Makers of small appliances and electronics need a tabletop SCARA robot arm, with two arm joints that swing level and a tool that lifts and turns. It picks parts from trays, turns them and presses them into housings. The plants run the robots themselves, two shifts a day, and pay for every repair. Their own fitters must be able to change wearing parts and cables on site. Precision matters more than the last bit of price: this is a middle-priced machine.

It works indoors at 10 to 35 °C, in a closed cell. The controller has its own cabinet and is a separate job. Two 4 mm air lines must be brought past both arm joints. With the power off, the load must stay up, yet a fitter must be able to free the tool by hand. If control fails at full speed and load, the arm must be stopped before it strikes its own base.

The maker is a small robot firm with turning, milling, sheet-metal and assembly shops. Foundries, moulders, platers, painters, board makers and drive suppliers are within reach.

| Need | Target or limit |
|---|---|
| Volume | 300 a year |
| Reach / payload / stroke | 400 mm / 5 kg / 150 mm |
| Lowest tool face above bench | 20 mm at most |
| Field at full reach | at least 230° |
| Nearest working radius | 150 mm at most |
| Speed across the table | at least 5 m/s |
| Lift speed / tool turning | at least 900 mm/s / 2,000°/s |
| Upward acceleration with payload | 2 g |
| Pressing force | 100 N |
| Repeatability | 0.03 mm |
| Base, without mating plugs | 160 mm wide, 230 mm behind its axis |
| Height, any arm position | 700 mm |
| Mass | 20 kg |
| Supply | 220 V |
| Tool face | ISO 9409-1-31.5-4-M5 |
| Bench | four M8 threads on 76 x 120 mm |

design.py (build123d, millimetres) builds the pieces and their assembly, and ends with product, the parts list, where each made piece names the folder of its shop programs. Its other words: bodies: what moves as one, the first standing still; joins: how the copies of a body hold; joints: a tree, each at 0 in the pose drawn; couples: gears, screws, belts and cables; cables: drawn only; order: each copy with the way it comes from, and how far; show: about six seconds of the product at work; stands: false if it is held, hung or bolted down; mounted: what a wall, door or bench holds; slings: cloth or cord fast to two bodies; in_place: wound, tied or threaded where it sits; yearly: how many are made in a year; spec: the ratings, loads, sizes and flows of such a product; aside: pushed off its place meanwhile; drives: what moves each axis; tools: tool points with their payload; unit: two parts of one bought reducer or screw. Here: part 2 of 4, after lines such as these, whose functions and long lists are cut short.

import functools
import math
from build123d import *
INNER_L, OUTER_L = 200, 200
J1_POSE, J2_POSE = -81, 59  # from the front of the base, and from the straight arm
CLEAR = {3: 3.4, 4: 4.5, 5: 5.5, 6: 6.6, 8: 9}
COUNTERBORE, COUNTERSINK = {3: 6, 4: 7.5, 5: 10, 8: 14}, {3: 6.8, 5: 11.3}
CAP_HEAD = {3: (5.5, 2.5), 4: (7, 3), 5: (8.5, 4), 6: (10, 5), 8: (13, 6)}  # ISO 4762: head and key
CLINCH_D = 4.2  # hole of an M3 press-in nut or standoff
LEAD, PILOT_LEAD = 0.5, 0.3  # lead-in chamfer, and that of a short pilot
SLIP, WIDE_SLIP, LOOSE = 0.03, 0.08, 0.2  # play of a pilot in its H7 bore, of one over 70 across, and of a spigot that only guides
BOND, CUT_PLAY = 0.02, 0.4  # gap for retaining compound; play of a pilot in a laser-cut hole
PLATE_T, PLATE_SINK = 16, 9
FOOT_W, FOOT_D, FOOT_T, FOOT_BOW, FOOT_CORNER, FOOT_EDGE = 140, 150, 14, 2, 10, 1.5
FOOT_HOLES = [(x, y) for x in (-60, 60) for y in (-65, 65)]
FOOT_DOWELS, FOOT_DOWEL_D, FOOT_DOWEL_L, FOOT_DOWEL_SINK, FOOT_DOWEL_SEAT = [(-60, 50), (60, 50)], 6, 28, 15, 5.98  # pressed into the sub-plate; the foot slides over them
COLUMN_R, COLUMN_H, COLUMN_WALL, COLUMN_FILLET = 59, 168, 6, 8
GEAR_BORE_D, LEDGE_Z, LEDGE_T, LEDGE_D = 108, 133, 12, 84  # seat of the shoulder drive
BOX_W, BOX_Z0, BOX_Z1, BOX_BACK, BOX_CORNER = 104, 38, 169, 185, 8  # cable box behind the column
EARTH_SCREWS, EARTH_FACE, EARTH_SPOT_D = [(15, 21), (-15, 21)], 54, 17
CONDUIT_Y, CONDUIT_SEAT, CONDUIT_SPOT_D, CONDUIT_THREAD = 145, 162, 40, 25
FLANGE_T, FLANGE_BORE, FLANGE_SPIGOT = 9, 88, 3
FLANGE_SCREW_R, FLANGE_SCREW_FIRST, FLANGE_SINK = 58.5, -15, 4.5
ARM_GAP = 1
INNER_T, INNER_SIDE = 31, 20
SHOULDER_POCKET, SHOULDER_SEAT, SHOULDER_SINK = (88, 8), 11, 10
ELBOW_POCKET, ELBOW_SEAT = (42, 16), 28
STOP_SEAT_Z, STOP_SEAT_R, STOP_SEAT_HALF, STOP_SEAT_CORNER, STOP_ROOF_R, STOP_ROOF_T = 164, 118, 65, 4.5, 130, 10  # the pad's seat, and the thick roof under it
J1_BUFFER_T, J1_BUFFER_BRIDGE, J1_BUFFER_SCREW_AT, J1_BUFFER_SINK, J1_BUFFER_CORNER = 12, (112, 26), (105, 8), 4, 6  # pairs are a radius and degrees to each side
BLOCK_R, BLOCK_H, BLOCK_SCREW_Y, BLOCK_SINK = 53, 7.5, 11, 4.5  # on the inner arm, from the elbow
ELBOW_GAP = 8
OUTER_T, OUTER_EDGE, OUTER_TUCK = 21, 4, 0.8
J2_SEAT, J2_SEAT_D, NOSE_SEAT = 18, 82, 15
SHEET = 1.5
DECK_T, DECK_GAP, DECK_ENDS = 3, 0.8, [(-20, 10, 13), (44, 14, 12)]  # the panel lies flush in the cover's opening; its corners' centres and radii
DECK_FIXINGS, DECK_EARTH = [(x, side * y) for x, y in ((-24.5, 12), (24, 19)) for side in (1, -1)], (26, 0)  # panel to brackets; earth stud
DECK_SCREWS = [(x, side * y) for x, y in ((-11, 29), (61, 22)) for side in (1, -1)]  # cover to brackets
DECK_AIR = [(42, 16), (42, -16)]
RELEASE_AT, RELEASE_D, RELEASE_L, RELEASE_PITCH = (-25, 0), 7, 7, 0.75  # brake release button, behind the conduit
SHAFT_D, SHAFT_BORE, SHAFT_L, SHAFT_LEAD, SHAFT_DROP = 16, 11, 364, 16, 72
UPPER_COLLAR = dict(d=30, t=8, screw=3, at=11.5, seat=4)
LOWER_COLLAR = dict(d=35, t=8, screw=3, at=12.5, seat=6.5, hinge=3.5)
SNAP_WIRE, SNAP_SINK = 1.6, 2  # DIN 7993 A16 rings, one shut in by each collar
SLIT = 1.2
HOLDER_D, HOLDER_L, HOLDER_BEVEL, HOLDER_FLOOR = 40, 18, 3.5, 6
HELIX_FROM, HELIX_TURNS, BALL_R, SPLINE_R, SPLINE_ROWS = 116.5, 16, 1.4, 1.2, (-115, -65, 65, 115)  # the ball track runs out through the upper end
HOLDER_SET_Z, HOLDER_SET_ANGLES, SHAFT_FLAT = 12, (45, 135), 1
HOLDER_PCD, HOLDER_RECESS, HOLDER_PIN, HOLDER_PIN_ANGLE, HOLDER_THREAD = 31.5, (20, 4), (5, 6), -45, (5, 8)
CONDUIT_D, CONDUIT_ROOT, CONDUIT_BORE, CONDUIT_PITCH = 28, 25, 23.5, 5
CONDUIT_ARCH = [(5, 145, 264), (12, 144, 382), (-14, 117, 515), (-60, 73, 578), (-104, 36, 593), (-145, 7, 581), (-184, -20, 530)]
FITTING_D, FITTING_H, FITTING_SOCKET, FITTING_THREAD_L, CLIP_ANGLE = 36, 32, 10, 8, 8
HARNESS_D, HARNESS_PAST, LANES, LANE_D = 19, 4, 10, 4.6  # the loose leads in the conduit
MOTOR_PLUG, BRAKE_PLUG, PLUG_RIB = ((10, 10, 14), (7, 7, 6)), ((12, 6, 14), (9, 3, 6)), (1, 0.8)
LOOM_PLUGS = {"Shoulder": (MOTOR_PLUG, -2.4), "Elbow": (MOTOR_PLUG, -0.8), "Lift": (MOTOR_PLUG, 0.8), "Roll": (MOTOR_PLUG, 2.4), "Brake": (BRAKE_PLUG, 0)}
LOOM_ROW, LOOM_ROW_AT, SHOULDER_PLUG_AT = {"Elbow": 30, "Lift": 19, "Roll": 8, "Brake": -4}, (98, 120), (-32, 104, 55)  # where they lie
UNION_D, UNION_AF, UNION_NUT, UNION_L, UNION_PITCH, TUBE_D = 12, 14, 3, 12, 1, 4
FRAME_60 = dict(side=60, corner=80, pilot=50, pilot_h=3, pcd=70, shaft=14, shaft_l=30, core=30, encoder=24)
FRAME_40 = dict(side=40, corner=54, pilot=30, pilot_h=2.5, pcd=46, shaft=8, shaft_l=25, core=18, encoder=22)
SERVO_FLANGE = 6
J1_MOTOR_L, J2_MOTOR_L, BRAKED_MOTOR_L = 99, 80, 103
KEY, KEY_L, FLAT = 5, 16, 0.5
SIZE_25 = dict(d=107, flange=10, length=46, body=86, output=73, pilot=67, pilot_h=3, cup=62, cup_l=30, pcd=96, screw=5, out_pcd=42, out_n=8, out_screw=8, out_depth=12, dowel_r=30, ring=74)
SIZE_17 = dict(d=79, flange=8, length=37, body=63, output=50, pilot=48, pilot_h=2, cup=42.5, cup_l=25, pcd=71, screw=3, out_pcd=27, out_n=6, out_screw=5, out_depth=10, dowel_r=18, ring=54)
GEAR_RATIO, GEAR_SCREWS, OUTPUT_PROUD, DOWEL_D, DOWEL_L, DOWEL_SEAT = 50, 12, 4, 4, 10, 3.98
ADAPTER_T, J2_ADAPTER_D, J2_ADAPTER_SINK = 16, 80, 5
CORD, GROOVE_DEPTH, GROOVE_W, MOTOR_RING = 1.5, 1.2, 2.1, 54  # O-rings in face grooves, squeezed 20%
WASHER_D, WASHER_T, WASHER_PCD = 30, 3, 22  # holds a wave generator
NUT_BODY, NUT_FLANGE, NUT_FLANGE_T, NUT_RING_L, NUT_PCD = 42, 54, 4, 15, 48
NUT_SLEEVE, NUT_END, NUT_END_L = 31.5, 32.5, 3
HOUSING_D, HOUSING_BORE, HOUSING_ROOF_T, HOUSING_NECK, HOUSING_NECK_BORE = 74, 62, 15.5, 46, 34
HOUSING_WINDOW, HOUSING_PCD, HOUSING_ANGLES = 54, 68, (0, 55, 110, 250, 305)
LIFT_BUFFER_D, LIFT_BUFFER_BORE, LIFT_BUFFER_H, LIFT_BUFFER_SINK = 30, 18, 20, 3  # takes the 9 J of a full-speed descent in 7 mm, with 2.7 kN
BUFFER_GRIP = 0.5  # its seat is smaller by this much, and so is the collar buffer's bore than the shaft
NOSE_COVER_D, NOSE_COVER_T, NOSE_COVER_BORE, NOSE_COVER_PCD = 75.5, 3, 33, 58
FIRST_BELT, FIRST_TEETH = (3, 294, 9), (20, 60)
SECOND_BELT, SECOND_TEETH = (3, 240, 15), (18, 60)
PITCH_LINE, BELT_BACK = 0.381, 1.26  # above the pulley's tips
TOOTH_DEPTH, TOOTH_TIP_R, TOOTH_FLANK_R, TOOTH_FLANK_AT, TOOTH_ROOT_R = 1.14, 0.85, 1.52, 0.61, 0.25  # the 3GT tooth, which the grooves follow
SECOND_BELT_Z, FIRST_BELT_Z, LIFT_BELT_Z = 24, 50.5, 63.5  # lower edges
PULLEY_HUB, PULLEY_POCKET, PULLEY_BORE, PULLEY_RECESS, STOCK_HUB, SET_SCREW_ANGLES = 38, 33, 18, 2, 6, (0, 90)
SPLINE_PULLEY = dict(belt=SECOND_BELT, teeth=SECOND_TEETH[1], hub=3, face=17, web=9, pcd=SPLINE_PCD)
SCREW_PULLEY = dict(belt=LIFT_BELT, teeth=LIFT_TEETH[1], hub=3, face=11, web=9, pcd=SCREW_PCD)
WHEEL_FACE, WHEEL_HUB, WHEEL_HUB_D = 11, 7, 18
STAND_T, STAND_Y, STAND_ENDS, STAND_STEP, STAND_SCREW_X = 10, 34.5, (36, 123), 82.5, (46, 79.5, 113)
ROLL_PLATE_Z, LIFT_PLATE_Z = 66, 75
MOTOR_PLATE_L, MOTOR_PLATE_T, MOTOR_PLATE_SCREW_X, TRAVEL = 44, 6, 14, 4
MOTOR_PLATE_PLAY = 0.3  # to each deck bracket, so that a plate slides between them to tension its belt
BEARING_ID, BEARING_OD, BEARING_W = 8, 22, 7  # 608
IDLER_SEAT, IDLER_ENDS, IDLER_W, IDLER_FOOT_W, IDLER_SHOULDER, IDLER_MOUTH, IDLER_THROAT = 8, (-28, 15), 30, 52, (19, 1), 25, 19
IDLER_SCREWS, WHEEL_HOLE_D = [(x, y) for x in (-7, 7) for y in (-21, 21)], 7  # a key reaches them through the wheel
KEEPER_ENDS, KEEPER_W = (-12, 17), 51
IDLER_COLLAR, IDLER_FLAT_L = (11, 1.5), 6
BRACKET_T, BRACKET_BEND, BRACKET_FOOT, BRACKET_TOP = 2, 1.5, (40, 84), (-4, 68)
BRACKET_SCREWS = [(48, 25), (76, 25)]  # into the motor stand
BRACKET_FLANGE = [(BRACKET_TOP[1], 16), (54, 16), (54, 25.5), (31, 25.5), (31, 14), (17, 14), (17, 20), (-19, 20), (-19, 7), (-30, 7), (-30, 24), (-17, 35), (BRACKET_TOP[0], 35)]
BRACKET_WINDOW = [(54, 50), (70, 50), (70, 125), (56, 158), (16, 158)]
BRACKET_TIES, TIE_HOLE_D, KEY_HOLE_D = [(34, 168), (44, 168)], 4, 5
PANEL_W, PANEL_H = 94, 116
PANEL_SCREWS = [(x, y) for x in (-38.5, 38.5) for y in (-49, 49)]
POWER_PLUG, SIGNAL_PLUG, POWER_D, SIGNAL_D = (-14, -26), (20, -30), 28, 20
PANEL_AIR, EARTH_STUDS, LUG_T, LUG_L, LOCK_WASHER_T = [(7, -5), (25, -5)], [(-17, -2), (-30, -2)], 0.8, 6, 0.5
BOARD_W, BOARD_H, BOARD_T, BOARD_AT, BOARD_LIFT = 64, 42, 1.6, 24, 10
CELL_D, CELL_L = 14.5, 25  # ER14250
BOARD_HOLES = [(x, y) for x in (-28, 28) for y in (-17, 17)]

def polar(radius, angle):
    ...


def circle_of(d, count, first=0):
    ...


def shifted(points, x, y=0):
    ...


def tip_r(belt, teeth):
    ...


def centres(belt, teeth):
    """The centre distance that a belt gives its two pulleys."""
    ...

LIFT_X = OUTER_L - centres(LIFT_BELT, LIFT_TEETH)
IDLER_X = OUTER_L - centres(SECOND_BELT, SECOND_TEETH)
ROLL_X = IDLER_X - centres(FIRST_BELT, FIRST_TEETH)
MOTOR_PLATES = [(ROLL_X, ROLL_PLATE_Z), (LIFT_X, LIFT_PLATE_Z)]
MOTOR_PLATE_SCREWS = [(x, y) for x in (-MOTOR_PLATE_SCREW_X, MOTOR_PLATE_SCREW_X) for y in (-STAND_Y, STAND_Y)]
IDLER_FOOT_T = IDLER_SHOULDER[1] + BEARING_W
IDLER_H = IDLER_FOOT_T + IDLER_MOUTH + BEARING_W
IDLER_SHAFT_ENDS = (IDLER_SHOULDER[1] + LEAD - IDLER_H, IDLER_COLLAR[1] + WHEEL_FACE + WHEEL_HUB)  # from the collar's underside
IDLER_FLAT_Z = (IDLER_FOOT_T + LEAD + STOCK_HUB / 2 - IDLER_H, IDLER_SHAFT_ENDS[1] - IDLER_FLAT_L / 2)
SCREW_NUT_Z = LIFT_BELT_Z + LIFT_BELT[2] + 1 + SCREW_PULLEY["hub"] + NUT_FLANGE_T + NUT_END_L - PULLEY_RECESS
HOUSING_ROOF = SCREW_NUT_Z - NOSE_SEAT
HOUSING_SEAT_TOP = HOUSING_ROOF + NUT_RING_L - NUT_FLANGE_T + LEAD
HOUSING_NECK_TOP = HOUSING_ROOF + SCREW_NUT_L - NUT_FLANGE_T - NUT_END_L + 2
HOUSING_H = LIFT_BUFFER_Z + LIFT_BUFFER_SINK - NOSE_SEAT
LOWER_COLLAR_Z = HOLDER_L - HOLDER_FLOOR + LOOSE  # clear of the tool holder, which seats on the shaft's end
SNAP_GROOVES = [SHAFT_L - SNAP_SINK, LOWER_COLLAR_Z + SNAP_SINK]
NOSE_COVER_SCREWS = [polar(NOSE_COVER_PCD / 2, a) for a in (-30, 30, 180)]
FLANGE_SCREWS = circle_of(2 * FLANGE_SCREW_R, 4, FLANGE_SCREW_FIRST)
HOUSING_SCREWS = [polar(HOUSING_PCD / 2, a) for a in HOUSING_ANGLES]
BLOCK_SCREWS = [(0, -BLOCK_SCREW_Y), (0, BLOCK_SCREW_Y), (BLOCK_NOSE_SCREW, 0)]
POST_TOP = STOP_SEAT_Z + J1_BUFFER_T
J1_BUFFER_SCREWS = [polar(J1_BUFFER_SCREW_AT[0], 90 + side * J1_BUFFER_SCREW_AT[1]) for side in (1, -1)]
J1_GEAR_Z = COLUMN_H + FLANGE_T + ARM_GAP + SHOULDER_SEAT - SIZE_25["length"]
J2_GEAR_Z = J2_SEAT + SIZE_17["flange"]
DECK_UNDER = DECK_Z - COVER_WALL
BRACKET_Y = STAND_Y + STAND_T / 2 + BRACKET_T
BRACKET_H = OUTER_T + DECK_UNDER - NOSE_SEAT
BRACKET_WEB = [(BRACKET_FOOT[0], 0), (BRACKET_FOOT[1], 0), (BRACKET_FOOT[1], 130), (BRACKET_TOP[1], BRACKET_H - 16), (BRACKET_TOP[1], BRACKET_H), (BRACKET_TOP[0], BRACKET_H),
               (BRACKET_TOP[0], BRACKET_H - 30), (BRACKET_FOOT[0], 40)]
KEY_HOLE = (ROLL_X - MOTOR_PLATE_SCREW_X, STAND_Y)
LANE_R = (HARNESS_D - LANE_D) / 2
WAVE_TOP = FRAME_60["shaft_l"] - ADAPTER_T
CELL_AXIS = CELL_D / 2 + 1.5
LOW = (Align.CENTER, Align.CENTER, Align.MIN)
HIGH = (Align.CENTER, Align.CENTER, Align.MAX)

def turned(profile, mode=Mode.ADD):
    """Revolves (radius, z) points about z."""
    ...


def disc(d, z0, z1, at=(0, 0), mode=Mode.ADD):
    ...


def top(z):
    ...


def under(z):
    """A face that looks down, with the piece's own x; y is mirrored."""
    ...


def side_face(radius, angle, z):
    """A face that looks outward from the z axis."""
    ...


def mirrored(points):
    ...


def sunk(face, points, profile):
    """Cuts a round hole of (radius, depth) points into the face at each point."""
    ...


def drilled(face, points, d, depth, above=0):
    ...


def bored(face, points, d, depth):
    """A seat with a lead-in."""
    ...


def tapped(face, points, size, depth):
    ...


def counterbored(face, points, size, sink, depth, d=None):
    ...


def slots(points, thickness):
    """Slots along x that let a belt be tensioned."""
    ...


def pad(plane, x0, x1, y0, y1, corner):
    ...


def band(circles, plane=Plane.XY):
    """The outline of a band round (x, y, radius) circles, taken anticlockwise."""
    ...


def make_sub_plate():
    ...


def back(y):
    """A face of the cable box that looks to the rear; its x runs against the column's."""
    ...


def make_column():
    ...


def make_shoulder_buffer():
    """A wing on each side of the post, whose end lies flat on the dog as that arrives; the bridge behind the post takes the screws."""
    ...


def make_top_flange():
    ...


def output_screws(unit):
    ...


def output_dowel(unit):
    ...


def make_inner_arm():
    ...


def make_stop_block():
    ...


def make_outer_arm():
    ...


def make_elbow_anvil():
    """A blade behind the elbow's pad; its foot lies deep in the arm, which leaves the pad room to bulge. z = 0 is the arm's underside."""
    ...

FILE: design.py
# ======== Shaft and its fittings
def make_shaft():
    """16 h7 hollow ball screw spline, right-handed, with two flats at the tool end and a snap ring's groove for each collar."""
    r = SHAFT_D / 2
    with BuildPart(mode=Mode.PRIVATE) as groove:
        with BuildLine() as turn:
            Helix(SHAFT_LEAD, SHAFT_LEAD, r + 0.5)
        with BuildSketch(Plane.XZ):
            with Locations((r + 0.5, 0)):
                Circle(BALL_R)
        sweep(path=turn.line, is_frenet=True)
    with BuildPart() as shaft:
        turned([(SHAFT_BORE / 2, 0), (r - LEAD, 0), (r, LEAD), (r, SHAFT_L - LEAD), (r - LEAD, SHAFT_L), (SHAFT_BORE / 2, SHAFT_L)])
        for k in range(HELIX_TURNS):
            add(groove.part.moved(Location((0, 0, HELIX_FROM + k * SHAFT_LEAD), 90)), mode=Mode.SUBTRACT, clean=False)
        drilled(top(SHAFT_L + 1), [polar(r + 0.6, a) for a in SPLINE_ROWS], 2 * SPLINE_R, SHAFT_L + 2)
        with Locations(*(side_face(r - SHAFT_FLAT, a, HOLDER_SET_Z - HOLDER_FLOOR) for a in HOLDER_SET_ANGLES)):
            Box(8, 10, 2, align=LOW, mode=Mode.SUBTRACT)
        with Locations(*((0, 0, z) for z in SNAP_GROOVES)):
            Torus(r, SNAP_WIRE / 2 + BOND, mode=Mode.SUBTRACT)
    return shaft.part


def collar_profile(collar):
    r, bore, t = collar["d"] / 2, (SHAFT_D + SLIP) / 2, collar["t"]
    recess, floor = (SHAFT_D + SNAP_WIRE + LOOSE) / 2, t - SNAP_SINK - SNAP_WIRE / 2
    return [(bore, LEAD), (bore + LEAD, 0), (r - LEAD, 0), (r, LEAD), (r, t - LEAD), (r - LEAD, t), (recess, t), (recess, floor), (bore, floor)]


def collar_seat(collar):
    """The face that the clamp screw's head bears on."""
    return Plane((collar["at"], -collar["seat"], collar["t"] / 2), x_dir=(1, 0, 0), z_dir=(0, -1, 0))


def clamp_collar(collar):
    size = collar["screw"]
    with BuildPart() as ring:
        turned(collar_profile(collar))
        with Locations((collar["d"] / 2, 0, 0)):
            Box(collar["d"] - SHAFT_D + 4, SLIT, collar["t"], align=LOW, mode=Mode.SUBTRACT)
        if "hinge" in collar:  # a relief cut opposite the slit lets the thick ring close
            with Locations((-SHAFT_D / 2 - collar["hinge"] - collar["d"] / 2, 0, 0)):
                Box(collar["d"], SLIT, collar["t"], align=LOW, mode=Mode.SUBTRACT)
        sunk(collar_seat(collar), [(0, 0)], [(COUNTERBORE[size] / 2, -collar["d"] / 2), (COUNTERBORE[size] / 2, 0), (CLEAR[size] / 2, 0), (CLEAR[size] / 2, collar["seat"]), (size / 2, collar["seat"]), (size / 2, collar["d"])])
    return ring.part


def make_upper_collar():
    return clamp_collar(UPPER_COLLAR)


def make_lower_collar():
    return clamp_collar(LOWER_COLLAR)


def tool_holder_profile():
    r, bore, recess, depth = (HOLDER_D - BOND) / 2, (SHAFT_D + SLIP) / 2, HOLDER_RECESS[0] / 2, HOLDER_RECESS[1]
    return [(recess + LEAD, 0), (r - 1, 0), (r, 1), (r, HOLDER_L - HOLDER_BEVEL), (LOWER_COLLAR["d"] / 2, HOLDER_L), (bore + LEAD, HOLDER_L), (bore, HOLDER_L - LEAD), (bore, HOLDER_FLOOR),
            (SHAFT_BORE / 2, HOLDER_FLOOR), (SHAFT_BORE / 2, depth), (recess, depth), (recess, LEAD)]


def make_tool_holder():
    with BuildPart() as holder:
        turned(tool_holder_profile())
        tapped(under(0), circle_of(HOLDER_PCD, 4), *HOLDER_THREAD)
        drilled(under(0), mirrored([polar(HOLDER_PCD / 2, HOLDER_PIN_ANGLE)]), *HOLDER_PIN)
        for angle in HOLDER_SET_ANGLES:
            drilled(side_face(HOLDER_D / 2, angle, HOLDER_SET_Z), [(0, 0)], 5, HOLDER_D / 2 - 6)
    return holder.part


# ======== Bought fittings
def hexagon(af, z0, z1):
    with BuildSketch(top(z0)) as outline:
        RegularPolygon(af / 2, 6, major_radius=False)
    extrude(outline.sketch, z1 - z0)


def make_conduit_fitting():
    r, neck = FITTING_D / 2, CONDUIT_THREAD / 2
    with BuildPart() as fitting:
        turned([(HARNESS_D / 2, -FITTING_THREAD_L), (neck - LEAD, -FITTING_THREAD_L), (neck, LEAD - FITTING_THREAD_L), (neck, 0), (r, 0), (r, 6), (r - 1, 6.5), (r, 7), (r, FITTING_H - 1), (r - 1, FITTING_H),
                (CONDUIT_D / 2, FITTING_H), (CONDUIT_D / 2, FITTING_SOCKET), (HARNESS_D / 2, FITTING_SOCKET)])
        with Locations(*(side_face(r - 2, CLIP_ANGLE + 45 + 90 * k, FITTING_H - 10) for k in range(4))):  # windows of the locking clip
            Box(9, 12, 3, align=LOW, mode=Mode.SUBTRACT)
            Box(2, 10, 1.2, align=LOW)
        with Locations(*(side_face(r - 1, CLIP_ANGLE + 180 * k, FITTING_H - 14) for k in range(2))):  # slots for prising it open
            Box(2.5, 8, 2, align=LOW, mode=Mode.SUBTRACT)
    return fitting.part


def arch(start, end, depth):
    """The conduit's centre line between two upright fittings, from that height in each."""
    a, b = (place.position + (0, 0, FITTING_H + 2) for place in (start, end))
    down = Vector(0, 0, depth - FITTING_H - 2)
    return Wire([Edge.make_line(a + down, a), Edge.make_spline([a, *CONDUIT_ARCH, b], [(0, 0, 1), (0, 0, -1)]), Edge.make_line(b, b + down)])


def hose(path, sections):
    """A ruled loft through evenly spaced sections along the path."""
    across, last = (path @ 1 - path @ 0).cross(Vector(0, 0, 1)), len(sections) - 1
    planes = [Plane(path @ (k / last), x_dir=(path % (k / last)).cross(across), z_dir=path % (k / last)) for k in range(last + 1)]
    return Solid.make_loft([plane * section for section, plane in zip(sections, planes)], ruled=True)


def hoop(d):
    return Wire.make_circle(d / 2)


def make_conduit(start, end):
    path = arch(start, end, FITTING_SOCKET)
    ribs = round(path.length / CONDUIT_PITCH)
    with BuildPart() as conduit:
        add(hose(path, [hoop(CONDUIT_D), hoop(CONDUIT_ROOT)] * ribs + [hoop(CONDUIT_D)]))
        add(hose(path, [hoop(CONDUIT_BORE)] * 60), mode=Mode.SUBTRACT, clean=False)
    return conduit.part


def make_harness(start, end):
    """Eight thin leads and two air tubes lie loose in the conduit, with no jacket, and fan out at both ends."""
    path = arch(start, end, -FITTING_THREAD_L - HARNESS_PAST)
    with BuildSketch() as leads:
        with PolarLocations(LANE_R, LANES):
            Circle(LANE_D / 2)
    with BuildPart() as harness:
        add(hose(path, [leads.face().outer_wire()] * 40))
        add(hose(path, [leads.face().inner_wires()[0]] * 40), mode=Mode.SUBTRACT, clean=False)
    return harness.part


def loom_plug(name):
    """The motor's half of a latched in-line plug, small enough to pass the conduit fitting's hole; z = 0 is the joint."""
    ((wide, high, long), nose), rib = LOOM_PLUGS[name]
    with BuildPart() as plug:
        Box(wide, high, long, align=LOW)
        with Locations((0, -high / 2, 2.5)):
            Box(4, 2, 5)
        Box(*(v + LOOSE for v in nose), align=LOW, mode=Mode.SUBTRACT)
        with Locations((rib, nose[1] / 2)):
            Box(PLUG_RIB[0] + LOOSE, 2 * PLUG_RIB[1] + LOOSE, nose[2] + LOOSE, align=LOW, mode=Mode.SUBTRACT)
    return plug.part


def loom_socket(name):
    """The live half, whose contacts lie shrouded in its nose."""
    ((wide, high, long), nose), rib = LOOM_PLUGS[name]
    with BuildPart() as socket:
        Box(wide, high, long, align=HIGH)
        with Locations((0, -high / 2, -2.5)):
            Box(4, 2, 5)
        Box(*nose, align=LOW)
        with Locations((rib, nose[1] / 2)):
            Box(PLUG_RIB[0], 2 * PLUG_RIB[1], nose[2], align=LOW)
    return socket.part


def make_release_button():
    """z = 0 is its shoulder, behind the panel."""
    with BuildPart() as switch:
        turned([(0, -10), (4.75, -10), (4.75, 0), (RELEASE_D / 2, 0), (RELEASE_D / 2, RELEASE_L), (2, RELEASE_L), (2, RELEASE_L + 4), (0, RELEASE_L + 4)])
        with Locations((0, 0, -10)):
            Box(6, 0.6, 5, align=HIGH)
    return switch.part


def lock_nut(d, af, t):
    with BuildPart() as nut:
        hexagon(af, 0, t)
        drilled(top(t), [(0, 0)], d, t)
    return nut.part


def make_air_union():
    """Bulkhead union; z = 0 is its collar, behind the panel."""
    with BuildPart() as union:
        hexagon(UNION_AF, -UNION_NUT, 0)
        turned([(0, -10), (4.5, -10), (4.5, -8), (5.5, -8), (5.5, -UNION_NUT), (UNION_D / 2, -UNION_NUT), (UNION_D / 2, UNION_L - 1), (UNION_D / 2 - 1, UNION_L), (0, UNION_L)])
        drilled(top(UNION_L), [(0, 0)], TUBE_D + 0.2, UNION_L + 10)
    return union.part


def make_union_plug():
    with BuildPart() as plug:
        disc(10, 0, 3)
        fillet(plug.edges().sort_by(Axis.Z)[-1], 1.2)
        disc(TUBE_D + 0.2, -8, 0)
    return plug.part


def panel_socket(d, outer, inner):
    """Keyed circular socket with two rings of pins; z = 0 is its flange, on the panel."""
    r = d / 2
    with BuildPart() as socket:
        turned([(0, -14), (r, -14), (r, 0), (r + 3, 0), (r + 3, 2.5), (r + 1, 2.5), (r + 1, 14), (r - 1, 14), (r - 1, 5), (0, 5)])
        for pin in circle_of(0.6 * d, outer) + circle_of(0.28 * d, inner):
            disc(0.06 * d, 5, 11, pin)
        with Locations((0, r - 1.4, 5)):
            Box(2, 1.6, 8, align=LOW)
    return socket.part


def make_earth_lug():
    with BuildPart() as lug:
        extrude(band([(0, 0, 4), (LUG_L, 0, 2)]), LUG_T)
        drilled(top(LUG_T), [(0, 0)], 4.3, LUG_T)
    return lug.part


# ======== Servos; z = 0 is the flange's face, the shaft points to +z and the plugs to +y
def motor_screws(frame):
    return circle_of(frame["pcd"], 4 if frame is FRAME_60 else 2, 45)


def power_plug_z(frame, length):
    return frame["encoder"] + 10 - length


def encoder_plug_z(frame, length):
    return frame["encoder"] / 2 - length


def servo_stator(frame, length):
    side, rear, notch = frame["side"], frame["encoder"] - length, polar(frame["pcd"] / 2, 45)[0] - 4.2
    with BuildPart() as stator:
        with BuildSketch():
            Rectangle(side, side)
            Circle(frame["corner"] / 2, mode=Mode.INTERSECT)
        extrude(amount=rear)
        with BuildSketch(top(-SERVO_FLANGE)):
            with GridLocations(2 * notch + side, 2 * notch + side, 2, 2):
                RectangleRounded(side, side, 4)
        extrude(amount=-length, mode=Mode.SUBTRACT)
        drilled(top(0), motor_screws(frame), CLEAR[4], SERVO_FLANGE)
        pilot = (frame["pilot"] - SLIP) / 2
        turned([(0, 0), (pilot, 0), (pilot, frame["pilot_h"] - PILOT_LEAD), (pilot - PILOT_LEAD, frame["pilot_h"]), (0, frame["pilot_h"])])
        disc(frame["shaft"] + 0.06, rear, frame["pilot_h"], mode=Mode.SUBTRACT)  # bearings and lip seal
        disc(frame["core"] + 1, rear + 7.9, -9.9, mode=Mode.SUBTRACT)
        with Locations((0, side / 2 + 4, power_plug_z(frame, length))):
            Box(16, 12, 12)
    return stator.part


def servo_rotor(frame, length):
    r, end, rear = frame["shaft"] / 2, frame["shaft_l"], frame["encoder"] - length
    with BuildPart() as rotor:
        turned([(0, rear - 6), (r, rear - 6), (r, rear + 8), (frame["core"] / 2, rear + 8), (frame["core"] / 2, -10), (r, -10), (r, end - LEAD), (r - LEAD, end), (0, end)])
        if frame is FRAME_60:
            with BuildSketch(side_face(r - 3, 0, end - 2 - KEY_L / 2)):
                SlotOverall(KEY_L, KEY)
            extrude(amount=KEY, mode=Mode.SUBTRACT)
            drilled(top(end), [(0, 0)], 5, 11)
        else:
            with Locations(side_face(r - FLAT, 0, end - 10.5)):
                Box(21, 2 * r, 1, align=LOW, mode=Mode.SUBTRACT)
    return rotor.part


def servo_encoder(frame, length):
    rear = frame["encoder"] - length
    with BuildPart() as encoder:
        disc(frame["side"] - 2, -length, rear)
        fillet(encoder.edges().sort_by(Axis.Z)[0], 3)
        disc(frame["side"] - 8, rear - 12, rear, mode=Mode.SUBTRACT)
        with Locations((0, frame["side"] / 2 + 3, encoder_plug_z(frame, length))):
            Box(14, 14, 10)
    return encoder.part


def make_key():
    with BuildPart() as key:
        with BuildSketch():
            SlotOverall(KEY_L, KEY)
        extrude(amount=KEY)
    return key.part


# ======== Strain wave units and their adapters
def gear_screws(unit):
    return circle_of(unit["pcd"], GEAR_SCREWS)


def race_z(unit):
    return (unit["cup_l"] + 2 + unit["length"] - OUTPUT_PROUD) / 2


def circular_spline(unit):
    pilot, bore = (unit["pilot"] - SLIP) / 2, unit["cup"] / 2 + 0.05
    with BuildPart() as spline:
        turned([(bore, -unit["pilot_h"]), (pilot - PILOT_LEAD, -unit["pilot_h"]), (pilot, PILOT_LEAD - unit["pilot_h"]), (pilot, 0), (unit["d"] / 2, 0), (unit["d"] / 2, unit["flange"]), (bore, unit["flange"])])
        drilled(top(unit["flange"]), gear_screws(unit), CLEAR[unit["screw"]], unit["flange"])
    return spline.part


def roller_bearing_outer(unit):
    r, bore, end, race = (unit["body"] - SLIP) / 2, unit["output"] / 2 + 0.02, unit["length"] - OUTPUT_PROUD, race_z(unit)
    with BuildPart() as ring:
        turned([(bore, unit["flange"]), (r, unit["flange"]), (r, end - LEAD), (r - LEAD, end), (bore, end), (bore, race + 2), (bore - 2, race), (bore, race - 2)])
    return ring.part


def roller_bearing_inner(unit):
    """Inner ring and output flange."""
    r, start, end, race = (unit["output"] - SLIP) / 2, unit["cup_l"] + 2, unit["length"], race_z(unit)
    with BuildPart() as ring:
        turned([(0, start), (r, start), (r, race - 2), (r - 2, race), (r, race + 2), (r, end - LEAD), (r - LEAD, end), (0, end)])
        drilled(top(end), output_screws(unit), unit["out_screw"], unit["out_depth"])
        drilled(top(end), [output_dowel(unit)], DOWEL_D + SLIP, 5)
    return ring.part


def flexspline(unit):
    r, end = unit["cup"] / 2, unit["cup_l"]
    with BuildPart() as cup:
        turned([(r - 0.8, 0), (r, 0), (r, unit["flange"]), (r - 0.3, unit["flange"] + 1), (r - 0.3, end + 1), (r / 2, end + 1), (r / 2, end + 2), (0, end + 2), (0, end - 1), (r / 2, end - 1), (r / 2, end), (r - 0.8, end)])
    return cup.part


def wave_generator(unit):
    r, bore = unit["cup"] / 2 - 0.85, (FRAME_60["shaft"] + SLIP) / 2
    with BuildPart() as wave:
        turned([(bore + LEAD, -2), (WASHER_D / 2, -2), (WASHER_D / 2, 1), (r, 1), (r, 8), (WASHER_D / 2, 8), (WASHER_D / 2, WAVE_TOP), (bore, WAVE_TOP), (bore, LEAD - 2)])
        with Locations((bore, 0, -2)):
            Box(4.6, KEY + SLIP, WAVE_TOP + 2, align=LOW, mode=Mode.SUBTRACT)
        drilled(top(WAVE_TOP), circle_of(WASHER_PCD, 3, 60), 3, 7)
    return wave.part


def make_retaining_washer():
    with BuildPart() as washer:
        disc(WASHER_D, 0, WASHER_T)
        drilled(top(WASHER_T), [(0, 0)], CLEAR[5], WASHER_T)
        drilled(top(WASHER_T), circle_of(WASHER_PCD, 3, 60), CLEAR[3], WASHER_T)
    return washer.part


def adapter_bore(unit):
    """From the motor's face (z = 0) to the reducer's; each pilot bears on its whole length."""
    motor, gear, floor = FRAME_60["pilot"] / 2, unit["pilot"] / 2, ADAPTER_T - unit["pilot_h"] - LEAD
    throat = min(motor, gear)
    steps = [(motor + PILOT_LEAD, 0), (motor, PILOT_LEAD), (motor, 4), (throat, 4), (throat, floor), (gear, floor), (gear, ADAPTER_T - PILOT_LEAD), (gear + PILOT_LEAD, ADAPTER_T)]
    return [p for k, p in enumerate(steps) if k in (0, len(steps) - 1) or not steps[k - 1][0] == p[0] == steps[k + 1][0]]


def seal_grooves(unit):
    """An O-ring's groove in each face, clear of the pilots."""
    for bore, z in ((MOTOR_RING, 0), (unit["ring"], ADAPTER_T - GROOVE_DEPTH)):
        turned([(bore / 2, z), (bore / 2 + GROOVE_W, z), (bore / 2 + GROOVE_W, z + GROOVE_DEPTH), (bore / 2, z + GROOVE_DEPTH)], Mode.SUBTRACT)


def shoulder_adapter_rim():
    r, spigot, step = SIZE_25["d"] / 2, (LEDGE_D - WIDE_SLIP) / 2, LEDGE_Z - J1_GEAR_Z + ADAPTER_T
    return [(spigot - LEAD, 0), (spigot, LEAD), (spigot, step), (r - 1, step), (r, step + 1), (r, ADAPTER_T - LEAD), (r - LEAD, ADAPTER_T)]


def elbow_adapter_rim():
    r = J2_ADAPTER_D / 2
    return [(r - LEAD, 0), (r, LEAD), (r, ADAPTER_T - LEAD), (r - LEAD, ADAPTER_T)]


def make_shoulder_adapter():
    with BuildPart() as adapter:
        turned(shoulder_adapter_rim() + adapter_bore(SIZE_25)[::-1])
        seal_grooves(SIZE_25)
        drilled(top(ADAPTER_T), gear_screws(SIZE_25), CLEAR[5], ADAPTER_T)
        tapped(under(0), motor_screws(FRAME_60), 4, 7.5)
    return adapter.part


def make_elbow_adapter():
    with BuildPart() as adapter:
        turned(elbow_adapter_rim() + adapter_bore(SIZE_17)[::-1])
        seal_grooves(SIZE_17)
        counterbored(under(0), gear_screws(SIZE_17), 3, J2_ADAPTER_SINK, ADAPTER_T)
        tapped(under(0), motor_screws(FRAME_60), 4, 7.5)
    return adapter.part


# ======== Rotary nuts; z = 0 is the flange's seat side, and the pulley end points to +z
def nut_outer_ring():
    r, bore, low = (NUT_BODY - SLIP) / 2, NUT_END / 2 + 1.03, NUT_FLANGE_T - NUT_RING_L
    flange = (NUT_FLANGE - SLIP) / 2
    with BuildPart() as ring:
        turned([(bore, low), (r - LEAD, low), (r, low + LEAD), (r, 0), (flange, 0), (flange, NUT_FLANGE_T - LEAD), (flange - LEAD, NUT_FLANGE_T), (bore, NUT_FLANGE_T), (bore, 1), (bore - 1, 0), (bore - 1, low + 4), (bore, low + 3)])
        drilled(top(NUT_FLANGE_T), circle_of(NUT_PCD, 6), CLEAR[3], NUT_FLANGE_T)
    return ring.part


def nut_sleeve(length, pcd, rows=()):
    """The turning part, with its races; rows are the spline's ball rows."""
    end, race, low, bore, pilot = NUT_FLANGE_T + NUT_END_L, NUT_END / 2 + 1, NUT_FLANGE_T - NUT_RING_L, SHAFT_D / 2 + 0.03, (NUT_END - SLIP) / 2
    with BuildPart() as sleeve:
        turned([(bore, end - length), (NUT_SLEEVE / 2 - LEAD, end - length), (NUT_SLEEVE / 2, end - length + LEAD), (NUT_SLEEVE / 2, low), (race, low), (race, low + 3), (race - 1, low + 4), (race - 1, 0), (race, 1),
                (race, NUT_FLANGE_T), (pilot, NUT_FLANGE_T), (pilot, end - LEAD), (pilot - LEAD, end), (bore, end)])
        drilled(top(end), circle_of(pcd, 4, 45), 3, 7)
        for angle in rows:
            disc(2 * SPLINE_R - 0.06, end - length + 3, end - 3, polar(SHAFT_D / 2 + 0.6, angle))
    return sleeve.part


def nut_housing_profile():
    """The screw nut goes in from the foot, so that its seat and the foot's spigot are cut in one chucking; the neck carries the buffer."""
    r, bore, seat, eaves = (HOUSING_D - WIDE_SLIP) / 2, HOUSING_BORE / 2, NUT_BODY / 2, HOUSING_ROOF + HOUSING_ROOF_T
    neck, cup, floor, hole = HOUSING_NECK / 2, (LIFT_BUFFER_D - BUFFER_GRIP) / 2, HOUSING_H - LIFT_BUFFER_SINK, LIFT_BUFFER_BORE / 2
    return [(bore, 0), (r - LEAD, 0), (r, LEAD), (r, eaves - LEAD), (r - LEAD, eaves), (neck, eaves), (neck, HOUSING_H - LEAD), (neck - LEAD, HOUSING_H), (cup + LEAD, HOUSING_H), (cup, HOUSING_H - LEAD),
            (cup, floor), (hole, floor), (hole, HOUSING_NECK_TOP), (HOUSING_NECK_BORE / 2, HOUSING_NECK_TOP), (HOUSING_NECK_BORE / 2, HOUSING_SEAT_TOP), (seat, HOUSING_SEAT_TOP),
            (seat, HOUSING_ROOF + LEAD), (seat + LEAD, HOUSING_ROOF), (bore, HOUSING_ROOF)]


def make_nut_housing():
    with BuildPart() as housing:
        turned(nut_housing_profile())
        with BuildSketch(side_face(0, 180, 0)):  # the belts' window, open at the foot
            RectangleRounded(2 * (HOUSING_ROOF - 1), HOUSING_WINDOW, 6)
        extrude(amount=HOUSING_D, mode=Mode.SUBTRACT)
        tapped(under(0), HOUSING_SCREWS, 3, 10)
        tapped(under(HOUSING_ROOF), circle_of(NUT_PCD, 6), 3, 7.5)
    return housing.part

def make_nose_cover():
    with BuildPart() as cover:
        disc(NOSE_COVER_D, 0, NOSE_COVER_T)
        drilled(top(NOSE_COVER_T), [(0, 0)], NOSE_COVER_BORE, NOSE_COVER_T)
        drilled(top(NOSE_COVER_T), NOSE_COVER_SCREWS, CLEAR[3], NOSE_COVER_T)
    return cover.part


# ======== Pulleys and belts
def groove_side(tip):
    """Three arcs, each (start, middle, end), from the bottom of a groove that lies on x to the land beside it."""
    bottom = Vector(tip - TOOTH_DEPTH + TOOTH_TIP_R, 0)
    side = Vector(bottom.X + math.sqrt((TOOTH_FLANK_R - TOOTH_TIP_R) ** 2 - TOOTH_FLANK_AT**2), -TOOTH_FLANK_AT)
    turn = math.acos((side.length**2 + (tip - TOOTH_ROOT_R) ** 2 - (TOOTH_FLANK_R + TOOTH_ROOT_R) ** 2) / (2 * side.length * (tip - TOOTH_ROOT_R)))
    edge = side.normalized().rotate(Axis.Z, math.degrees(turn)) * (tip - TOOTH_ROOT_R)
    arc = lambda centre, r, a, b: [centre + way.normalized() * r for way in (a, a.normalized() + b.normalized(), b)]
    return [arc(bottom, TOOTH_TIP_R, Vector(-1, 0), bottom - side), arc(side, TOOTH_FLANK_R, bottom - side, edge - side), arc(edge, TOOTH_ROOT_R, side - edge, edge)]


@functools.cache
def pulley_section(belt, teeth):
    """The section of 3GT pulley bar."""
    tip = tip_r(belt, teeth)
    (low, *side), flip = groove_side(tip), lambda p: Vector(p.X, -p.Y)
    land = [side[-1][-1], Vector(polar(tip, 180 / teeth)), flip(side[-1][-1]).rotate(Axis.Z, 360 / teeth)]
    arcs = [*([flip(p) for p in a[::-1]] for a in side[::-1]), [flip(low[-1]), low[0], low[-1]], *side, land]
    return Face(Wire([Edge.make_three_point_arc(*(p.rotate(Axis.Z, 360 * k / teeth) for p in a)) for k in range(teeth) for a in arcs]))


def toothed(belt, teeth, z0, z1):
    extrude(Pos(0, 0, z0) * pulley_section(belt, teeth), z1 - z0, dir=(0, 0, 1))


def nut_pulley_bore(pulley):
    seat, pocket = NUT_END / 2, PULLEY_POCKET / 2
    return [(seat + LEAD, 0), (seat, LEAD), (seat, PULLEY_RECESS), (PULLEY_BORE / 2, PULLEY_RECESS), (PULLEY_BORE / 2, pulley["web"]), (pocket, pulley["web"]), (pocket, pulley["hub"] + pulley["face"])]


def nut_pulley(pulley):
    """z = 0 is the hub's face, toward the nut."""
    length, bore = pulley["hub"] + pulley["face"], nut_pulley_bore(pulley)
    with BuildPart() as wheel:
        disc(PULLEY_HUB, 0, pulley["hub"])
        toothed(pulley["belt"], pulley["teeth"], pulley["hub"], length)
        turned([(0, 0), *bore, (0, length)], Mode.SUBTRACT)
        drilled(top(pulley["web"]), circle_of(pulley["pcd"], 4, 45), CLEAR[3], pulley["web"])
    return wheel.part


def make_spline_pulley():
    return nut_pulley(SPLINE_PULLEY)


def make_screw_pulley():
    return nut_pulley(SCREW_PULLEY)


def make_idler_wheel():
    with BuildPart() as wheel:
        toothed(FIRST_BELT, FIRST_TEETH[1], 0, WHEEL_FACE)
        disc(WHEEL_HUB_D, WHEEL_FACE, WHEEL_FACE + WHEEL_HUB)
        drilled(top(WHEEL_FACE + WHEEL_HUB), [(0, 0)], BEARING_ID, WHEEL_FACE + WHEEL_HUB)
        drilled(top(WHEEL_FACE), IDLER_SCREWS, WHEEL_HOLE_D, WHEEL_FACE)
        for angle in SET_SCREW_ANGLES:
            drilled(side_face(WHEEL_HUB_D / 2, angle, WHEEL_FACE + WHEEL_HUB / 2), [(0, 0)], 4, WHEEL_HUB_D / 2 - 2)
    return wheel.part


def stock_pulley(belt, teeth, hub, angles=SET_SCREW_ANGLES):
    """Flanged stock pulley with an 8 mm bore and two M4 set screws; z = 0 is its first flange, and the hub follows the second."""
    face, flange = belt[2] + 1, 2 * tip_r(belt, teeth) + 4.5
    with BuildPart() as pulley:
        disc(flange, 0, 1)
        toothed(belt, teeth, 1, 1 + face)
        disc(flange, 1 + face, 2 + face)
        if hub:
            disc(16, 2 + face, 2 + face + hub)
        disc(8 + SLIP, 0, 2 + face + hub, mode=Mode.SUBTRACT)
        for angle in angles:
            drilled(side_face(flange / 2, angle, stock_set_z(belt, hub)), [(0, 0)], 4, flange / 2 - 2)
    return pulley.part


def stock_set_z(belt, hub):
    return belt[2] + 3 + hub / 2 if hub else (belt[2] + 3) / 2


def toothed_belt(belt, teeth):
    """The belt's back, on the tooth tips; its own teeth are left off."""
    wheels = lambda back: [(x, 0, tip_r(belt, n) + back) for x, n in zip((0, centres(belt, teeth)), teeth)]
    with BuildPart() as loop:
        extrude(band(wheels(BELT_BACK)) - band(wheels(0.01)), belt[2])
    return loop.part


# ======== Intermediate shaft, motor stands and plates
def idler_shaft_profile():
    r, collar, (low, high) = (BEARING_ID - BOND) / 2, IDLER_COLLAR[0] / 2, IDLER_SHAFT_ENDS
    return [(0, low), (r - LEAD, low), (r, low + LEAD), (r, 0), (collar, 0), (collar, IDLER_COLLAR[1]), (r, IDLER_COLLAR[1]), (r, high - LEAD), (r - LEAD, high), (0, high)]


def make_idler_shaft():
    with BuildPart() as shaft:
        turned(idler_shaft_profile())
        with Locations(*(side_face(BEARING_ID / 2 - FLAT, angle, z) for angle in SET_SCREW_ANGLES for z in IDLER_FLAT_Z)):
            Box(IDLER_FLAT_L, BEARING_ID, 1, align=LOW, mode=Mode.SUBTRACT)
    return shaft.part


def idler_foot():
    return pad(top(0), *IDLER_ENDS, -IDLER_FOOT_W / 2, IDLER_FOOT_W / 2, 4)


def make_idler_housing():
    """A fork with a bearing on each side of the pinion; the busier one carries 150 N. Shaft, pinion and bearings pull up as one through the H7 seats, which frees the belt."""
    with BuildPart() as housing:
        extrude(idler_foot(), IDLER_FOOT_T)
        with Locations((sum(IDLER_ENDS) / 2, 0, 0)):
            Box(IDLER_ENDS[1] - IDLER_ENDS[0], IDLER_W, IDLER_H, align=LOW)
        with Locations((-IDLER_THROAT, 0, IDLER_FOOT_T)):
            Box(IDLER_FOOT_W, IDLER_FOOT_W, IDLER_MOUTH, align=(Align.MIN, Align.CENTER, Align.MIN), mode=Mode.SUBTRACT)
        bored(top(IDLER_H), [(0, 0)], BEARING_OD, IDLER_H - IDLER_SHOULDER[1])
        drilled(under(0), [(0, 0)], *IDLER_SHOULDER)
        slots(IDLER_SCREWS, IDLER_FOOT_T)
    return housing.part


def make_idler_keeper():
    """Lies under the fork's four screws, and holds the lower bearing's outer ring down on its shoulder."""
    gap = IDLER_SHOULDER[0] / 2
    with BuildPart() as keeper:
        extrude(pad(top(0), *KEEPER_ENDS, -KEEPER_W / 2, KEEPER_W / 2, 3), SHEET)
        extrude(pad(top(0), IDLER_ENDS[0], gap + TRAVEL / 2, -gap, gap, 6), SHEET, mode=Mode.SUBTRACT)
        drilled(top(SHEET), IDLER_SCREWS, CLEAR[4], SHEET)
    return keeper.part


def stand_holes(x):
    """The two screws of the motor plate whose middle is at x."""
    return [(x - MOTOR_PLATE_SCREW_X, 0), (x + MOTOR_PLATE_SCREW_X, 0)]


def make_motor_stand():
    """Two of these carry both motor plates and lead the motors' heat into the arm; x is the outer arm's."""
    (x0, x1), low, high = STAND_ENDS, ROLL_PLATE_Z - NOSE_SEAT, LIFT_PLATE_Z - NOSE_SEAT
    with BuildPart() as stand:
        with BuildSketch(Plane.XZ):
            Polygon((x0, 0), (x1, 0), (x1, high), (STAND_STEP, high), (STAND_STEP, low), (x0, low), align=None)
        extrude(amount=STAND_T / 2, both=True)
        tapped(under(0), [(x, 0) for x in STAND_SCREW_X], 5, 13)
        for x, z in MOTOR_PLATES:
            tapped(top(z - NOSE_SEAT), stand_holes(x), 4, 11)
        drilled(Plane.XZ.offset(STAND_T / 2), BRACKET_SCREWS, 4, STAND_T)
    return stand.part


def make_motor_plate():
    half = STAND_Y + STAND_T / 2 - MOTOR_PLATE_PLAY
    with BuildPart() as plate:
        extrude(pad(top(0), -MOTOR_PLATE_L / 2, MOTOR_PLATE_L / 2, -half, half, 3), MOTOR_PLATE_T)
        drilled(top(MOTOR_PLATE_T), [(0, 0)], FRAME_40["pilot"] + CUT_PLAY, MOTOR_PLATE_T)
        drilled(top(MOTOR_PLATE_T), mirrored(motor_screws(FRAME_40)), 4, MOTOR_PLATE_T)
        slots(MOTOR_PLATE_SCREWS, MOTOR_PLATE_T)
    return plate.part


# ======== Sheet metal and board
def make_left_bracket():
    """Stands on the arm, screwed to a motor stand, and carries the deck panel and the cover; x and y are the outer arm's."""
    bend = BRACKET_BEND + BRACKET_T
    with BuildPart() as bracket:
        with BuildSketch(Plane.YZ):
            RectangleRounded(2 * BRACKET_Y, 2 * BRACKET_H, bend)
            RectangleRounded(2 * (BRACKET_Y - BRACKET_T), 2 * (BRACKET_H - BRACKET_T), BRACKET_BEND, mode=Mode.SUBTRACT)
        extrude(amount=100, both=True)
        with BuildPart(mode=Mode.INTERSECT):
            with BuildSketch(Plane.XZ.offset(bend - BRACKET_Y)):
                Polygon(*BRACKET_WEB, align=None)
                Polygon(*BRACKET_WINDOW, align=None, mode=Mode.SUBTRACT)
                with Locations(*BRACKET_TIES):
                    Circle(TIE_HOLE_D / 2, mode=Mode.SUBTRACT)
                with Locations(*BRACKET_SCREWS):
                    Circle(CLEAR[4] / 2, mode=Mode.SUBTRACT)
            extrude(amount=-bend)
            with BuildSketch(top(BRACKET_H - BRACKET_T)):
                Polygon(*BRACKET_FLANGE[::-1], (BRACKET_TOP[1], BRACKET_Y - bend), (BRACKET_TOP[0], BRACKET_Y - bend), align=None)
            extrude(amount=BRACKET_T)
        drilled(top(BRACKET_H), [p for p in DECK_SCREWS + DECK_FIXINGS if p[1] > 0], CLINCH_D, BRACKET_T)
        drilled(top(BRACKET_H), [KEY_HOLE], KEY_HOLE_D, BRACKET_T)  # lets a hex key reach the roll motor's plate
    return bracket.part


def make_right_bracket():
    return mirror(make_left_bracket(), Plane.XZ)


def make_connector_panel():
    with BuildPart() as panel:
        extrude(pad(top(0), -PANEL_W / 2, PANEL_W / 2, -PANEL_H / 2, PANEL_H / 2, BOX_CORNER), SHEET)
        for points, d in panel_holes():
            drilled(top(SHEET), points, d, SHEET)
    return panel.part


def panel_holes():
    return [(PANEL_SCREWS, CLEAR[4]), ([POWER_PLUG], POWER_D + CUT_PLAY), ([SIGNAL_PLUG], SIGNAL_D + CUT_PLAY), (PANEL_AIR, UNION_D + CUT_PLAY),
            (EARTH_STUDS, 4), (shifted(BOARD_HOLES, 0, BOARD_AT), CLINCH_D)]


def make_battery_board():
    with BuildPart() as board:
        extrude(pad(top(0), -BOARD_W / 2, BOARD_W / 2, -BOARD_H / 2, BOARD_H / 2, 2), BOARD_T)
        drilled(top(BOARD_T), BOARD_HOLES, 3.2, BOARD_T)
    return board.part


def make_cell_holder():
    with BuildPart() as holder:
        Box(CELL_L + 7, CELL_D + 2.5, CELL_AXIS + 3.2, align=LOW)
        with Locations(Plane.YZ * Location((0, CELL_AXIS))):
            Cylinder(CELL_D / 2, CELL_L, mode=Mode.SUBTRACT)
        with GridLocations(CELL_L - 8, 0, 2, 1), Locations((0, 0, 4)):
            Box(8, CELL_D + 3, CELL_D, align=LOW, mode=Mode.SUBTRACT)
    return holder.part


def make_cell():
    with BuildPart() as cell:
        disc(CELL_D, 0, CELL_L - 1)
        disc(4.5, CELL_L - 1, CELL_L)
    return cell.part


# ======== Standard parts
def shank(d, length):
    tip = min(0.12 * d, 0.6)
    return [(0, -length), (d / 2 - tip, -length), (d / 2, tip - length), (d / 2, 0)]


def hex_socket(af, z, depth):
    with BuildSketch(top(z)) as outline:
        RegularPolygon(af / 2, 6, major_radius=False)
    extrude(outline.sketch, -depth, mode=Mode.SUBTRACT)


@functools.cache
def cap_screw(d, length):
    head, af = CAP_HEAD[d]
    with BuildPart() as screw:
        turned([*shank(d, length), (head / 2, 0), (head / 2, 0.9 * d), (head / 2 - 0.1 * d, d), (0, d)])
        hex_socket(af, d, 0.55 * d)
    return screw.part


@functools.cache
def button_screw(d, length):
    head, high, af = {3: (5.7, 1.65, 2), 4: (7.6, 2.2, 2.5)}[d]
    with BuildPart() as screw:
        turned([*shank(d, length), (head / 2, 0), (head / 2, 0.15 * high), (0.45 * head, 0.4 * high), (0.34 * head, 0.8 * high), (0.22 * head, high), (0, high)])
        hex_socket(af, high, 0.6 * high)
    return screw.part


def flat_screw(d, length):
    """Countersunk; z = 0 is the mouth of its countersink."""
    head, rim = 1.12 * d, COUNTERSINK[d] / 2
    with BuildPart() as screw:
        turned([*((r, z + head - rim) for r, z in shank(d, length)[:3]), (d / 2, d / 2 - rim), (head, head - rim), (0, head - rim)])
        hex_socket({3: 2, 5: 3}[d], 0, 0.4 * d)
    return screw.part


def clinch_nut():
    with BuildPart() as nut:
        turned([(1.5, -0.9), (CLINCH_D / 2, -0.9), (CLINCH_D / 2, 0), (3.15, 0), (3.15, 1.5), (1.5, 1.5)])
    return nut.part


def nyloc_nut():
    with BuildPart() as nut:
        hexagon(7, 0, 3.2)
        disc(6.2, 3.2, 5)
        disc(4, 0, 5, mode=Mode.SUBTRACT)
    return nut.part


@functools.cache
def set_screw(d, length):
    with BuildPart() as screw:
        turned([*shank(d, length), (0, 0)])
        hex_socket(d / 2, 0, 0.39 * min(length, 5))
    return screw.part


def ring_part(outside, bore, z0, z1):
    with BuildPart() as ring:
        disc(outside, z0, z1)
        disc(bore, z0, z1, mode=Mode.SUBTRACT)
    return ring.part


def pin(d, length):
    with BuildPart() as dowel:
        disc(d, 0, length)
        chamfer(dowel.edges().filter_by(GeomType.CIRCLE), 0.4)
    return dowel.part


def o_ring(bore):
    with BuildPart() as seal:
        Torus((bore + CORD) / 2, CORD / 2)
    return seal.part


def make_snap_ring():
    with BuildPart() as ring:
        Torus(SHAFT_D / 2, SNAP_WIRE / 2, major_angle=340)
    return ring.part


# ======== Where things stand
FLIP = Rot(180, 0, 0)
BASE = Pos(0, 0, PLATE_T)
PANEL = BASE * back(BOX_BACK).location
BOARD = PANEL * Pos(0, BOARD_AT, SHEET - BOARD_LIFT) * Rot(0, 180, 0)
J1_GEAR = BASE * Pos(0, 0, J1_GEAR_Z)
J1_MOTOR = J1_GEAR * Pos(0, 0, -ADAPTER_T)
INNER = BASE * Pos(0, 0, COLUMN_H + FLANGE_T + ARM_GAP) * Rot(0, 0, J1_POSE - 90)
J1_OUTPUT = J1_GEAR * Rot(0, 0, J1_POSE - 90)
BLOCK = INNER * Pos(INNER_L - BLOCK_R, 0, INNER_T)
OUTER = INNER * Pos(INNER_L, 0, INNER_T + ELBOW_GAP) * Rot(0, 0, J2_POSE)
J2_GEAR = OUTER * Pos(0, 0, J2_GEAR_Z) * FLIP
J2_OUTPUT = OUTER * Pos(0, 0, J2_GEAR_Z) * Rot(0, 0, -J2_POSE) * FLIP
J2_MOTOR = J2_GEAR * Pos(0, 0, -ADAPTER_T) * Rot(0, 0, 90)
NOSE = OUTER * Pos(OUTER_L, 0, 0)
UPRIGHT = Pos(NOSE.position)  # the shaft and what turns with it
SHAFT = UPRIGHT * Pos(0, 0, -SHAFT_DROP)
HOLDER = SHAFT * Pos(0, 0, -HOLDER_FLOOR)
COLLAR_BUFFER = SHAFT * Pos(0, 0, LOWER_COLLAR_Z + LOWER_COLLAR["t"])
LOWER = COLLAR_BUFFER * FLIP  # the snap ring's recess looks down
UPPER = SHAFT * Pos(0, 0, SHAFT_L - UPPER_COLLAR["t"]) * Rot(0, 0, 45)
SPLINE_NUT, SPLINE_SLEEVE = NOSE * Pos(0, 0, NOSE_SEAT), UPRIGHT * Pos(0, 0, NOSE_SEAT)
SCREW_NUT = NOSE * Pos(0, 0, SCREW_NUT_Z) * FLIP
PULLEY_SEAT = Pos(0, 0, NUT_FLANGE_T + NUT_END_L - PULLEY_RECESS)
ROLL_PLATE, LIFT_PLATE = (OUTER * Pos(x, 0, z) for x, z in MOTOR_PLATES)
LIFT_MOTOR = LIFT_PLATE * Pos(0, 0, MOTOR_PLATE_T) * Rot(0, 0, 180) * FLIP
LIFT_PULLEY = OUTER * Pos(LIFT_X, 0, LIFT_BELT_Z - 1.5) * Rot(0, 0, 180)
ROLL_MOTOR = ROLL_PLATE * Pos(0, 0, MOTOR_PLATE_T) * FLIP
ROLL_PULLEY = OUTER * Pos(ROLL_X, 0, FIRST_BELT_Z - 1.5)
IDLER = OUTER * Pos(IDLER_X, 0, IDLER_SEAT)
WHEEL = IDLER * Pos(0, 0, IDLER_H + IDLER_COLLAR[1])
PINION = OUTER * Pos(IDLER_X, 0, SECOND_BELT_Z + SECOND_BELT[2] + 1.5) * FLIP
PINION_FLATS = [-angle for angle in SET_SCREW_ANGLES]  # the pinion hangs upside down
COVER = OUTER * Pos(0, 0, OUTER_T)
DECK = COVER * Pos(0, 0, DECK_UNDER)
RELEASE = DECK * Pos(*RELEASE_AT)
BASE_FITTING, DECK_FITTING = BASE * Pos(0, CONDUIT_Y, CONDUIT_SEAT), DECK * Pos(0, 0, DECK_T)
LOOM = {name: BASE * Pos(x, *LOOM_ROW_AT) * Rot(-90, 0, 0) for name, x in LOOM_ROW.items()} | {"Shoulder": BASE * Pos(SHOULDER_PLUG_AT) * Rot(0, 0, 180) * Rot(-90, 0, 0)}
PANEL_EARTHS, DECK_EARTHING = [PANEL * Pos(*stud) * FLIP for stud in EARTH_STUDS], DECK * Pos(*DECK_EARTH) * FLIP
COLUMN_EARTHS = [BASE * back(EARTH_FACE).location * Pos(*screw) * Rot(0, 0, -90) for screw in EARTH_SCREWS]


def at(place, points, z=0, down=False):
    """A place at each point of a face; down: the screw's head hangs below it."""
    return [place * Pos(x, y, z) * (FLIP if down else Pos()) for x, y in points]


def pressing(place, radius, angle, z, length):
    """A set screw whose tip lies at that radius."""
    return place * side_face(radius + length, angle, z).location


if __name__ == "__main__":
    retaining_washer, key, union, fitting, stand, motor_plate = make_retaining_washer(), make_key(), make_air_union(), make_conduit_fitting(), make_motor_stand(), make_motor_plate()
    nut_ring, lug, washer, dowel, motor_seal = nut_outer_ring(), make_earth_lug(), ring_part(9, 4.3, 0, 0.8), pin(DOWEL_D, DOWEL_L), o_ring(MOTOR_RING)
    foot_dowel = pin(FOOT_DOWEL_D, FOOT_DOWEL_L)
    outer_race, inner_race = ring_part(BEARING_OD, 12.56, 0, BEARING_W), ring_part(12.5, BEARING_ID, 0, BEARING_W)
    standoff, deck_washer, lock_washer = ring_part(CLINCH_D, 3, 0, BOARD_LIFT), ring_part(7, 3.2, 0, 0.5), ring_part(8, 4.3, 0, LOCK_WASHER_T)
    union_nut, earth_nut, clinch, stud, panel_fixing, anvil_screw = lock_nut(UNION_D, UNION_AF, UNION_NUT), nyloc_nut(), clinch_nut(), pin(4, 12), flat_screw(3, 8), flat_screw(5, 12)
    snap_ring = make_snap_ring()
    waves = [motor * Pos(0, 0, ADAPTER_T) for motor in (J1_MOTOR, J2_MOTOR)]
    unions = at(DECK, DECK_AIR) + at(PANEL, PANEL_AIR)
    slotted = at(ROLL_PLATE, MOTOR_PLATE_SCREWS, MOTOR_PLATE_T) + at(LIFT_PLATE, MOTOR_PLATE_SCREWS, MOTOR_PLATE_T)
    bearings = at(IDLER, [(0, 0)], IDLER_SHOULDER[1]) + at(IDLER, [(0, 0)], IDLER_H - BEARING_W)
    earths = [*PANEL_EARTHS, DECK_EARTHING, *COLUMN_EARTHS]
    on_flat = FRAME_40["shaft"] / 2 - FLAT
    on_motor = list(zip((on_flat, on_flat + FLAT), SET_SCREW_ANGLES))  # a servo's shaft has one flat
    assembly = Compound(children=[
        Pos() * make_sub_plate(),  # Sub-plate-1
        BASE * make_column(),  # Column-1
        *[p * foot_dowel for p in at(BASE, FOOT_DOWELS, -FOOT_DOWEL_SINK)],  # Foot dowel
        *[p * cap_screw(8, 25) for p in at(BASE, FOOT_HOLES, FOOT_T)],  # Foot screw
        BASE * Pos(0, 0, COLUMN_H) * make_top_flange(),  # Top flange-1
        *[p * cap_screw(4, 12) for p in at(BASE, FLANGE_SCREWS, COLUMN_H + FLANGE_T - FLANGE_SINK)],  # Flange screw
        BASE * Pos(0, 0, STOP_SEAT_Z) * make_shoulder_buffer(),  # Shoulder buffer-1
        *[p * button_screw(4, 16) for p in at(BASE, J1_BUFFER_SCREWS, POST_TOP - J1_BUFFER_SINK)],  # Shoulder buffer screw
        J1_MOTOR * servo_stator(FRAME_60, J1_MOTOR_L),  # Shoulder stator-1
        J1_MOTOR * servo_rotor(FRAME_60, J1_MOTOR_L),  # Shoulder rotor-1
        J1_MOTOR * servo_encoder(FRAME_60, J1_MOTOR_L),  # Shoulder encoder-1
        J1_MOTOR * make_shoulder_adapter(),  # Shoulder adapter-1
        J1_GEAR * circular_spline(SIZE_25),  # Shoulder circular spline-1
        J1_GEAR * roller_bearing_outer(SIZE_25),  # Shoulder bearing outer ring-1
        J1_OUTPUT * roller_bearing_inner(SIZE_25),  # Shoulder bearing inner ring-1
        J1_OUTPUT * flexspline(SIZE_25),  # Shoulder flexspline-1
        waves[0] * wave_generator(SIZE_25),  # Shoulder wave generator-1
        J1_GEAR * Pos(0, 0, -GROOVE_DEPTH / 2) * o_ring(SIZE_25["ring"]),  # Shoulder O-ring-1
        *[p * cap_screw(5, 30) for p in at(J1_GEAR, gear_screws(SIZE_25), SIZE_25["flange"])],  # Shoulder gear screw
        *[p * cap_screw(4, 12) for motor in (J1_MOTOR, J2_MOTOR) for p in at(motor, motor_screws(FRAME_60), -SERVO_FLANGE, True)],  # Arm motor screw
        *[motor * Pos(0, 0, GROOVE_DEPTH / 2) * motor_seal for motor in (J1_MOTOR, J2_MOTOR)],  # Motor O-ring
        *[p * side_face(FRAME_60["shaft"] / 2 - 3, 0, WAVE_TOP - 2 - KEY_L / 2).location * key for p in waves],  # Key
        *[p * Pos(0, 0, WAVE_TOP) * retaining_washer for p in waves],  # Retaining washer
        *[p * Pos(0, 0, WAVE_TOP + WASHER_T) * cap_screw(5, 12) for p in waves],  # Centre screw
        *[p * cap_screw(3, 8) for wave in waves for p in at(wave, circle_of(WASHER_PCD, 3, 60), WAVE_TOP + WASHER_T)],  # Wave screw
        INNER * make_inner_arm(),  # Inner arm-1
        *[p * cap_screw(8, 20) for p in at(INNER, output_screws(SIZE_25), INNER_T - SHOULDER_SINK)],  # Shoulder output screw
        *[p * Pos(*output_dowel(unit), unit["length"] - DOWEL_L / 2) * dowel for p, unit in ((J1_OUTPUT, SIZE_25), (J2_OUTPUT, SIZE_17))],  # Dowel
        BLOCK * make_stop_block(),  # Stop block-1
        *[p * cap_screw(4, 16) for p in at(BLOCK, BLOCK_SCREWS, BLOCK_H - BLOCK_SINK)],  # Block screw
        *[p * cap_screw(5, 20) for p in at(INNER, shifted(output_screws(SIZE_17), INNER_L), ELBOW_POCKET[1], True)],  # Elbow output screw
        OUTER * make_outer_arm(),  # Outer arm-1
        OUTER * make_elbow_anvil(),  # Elbow anvil-1
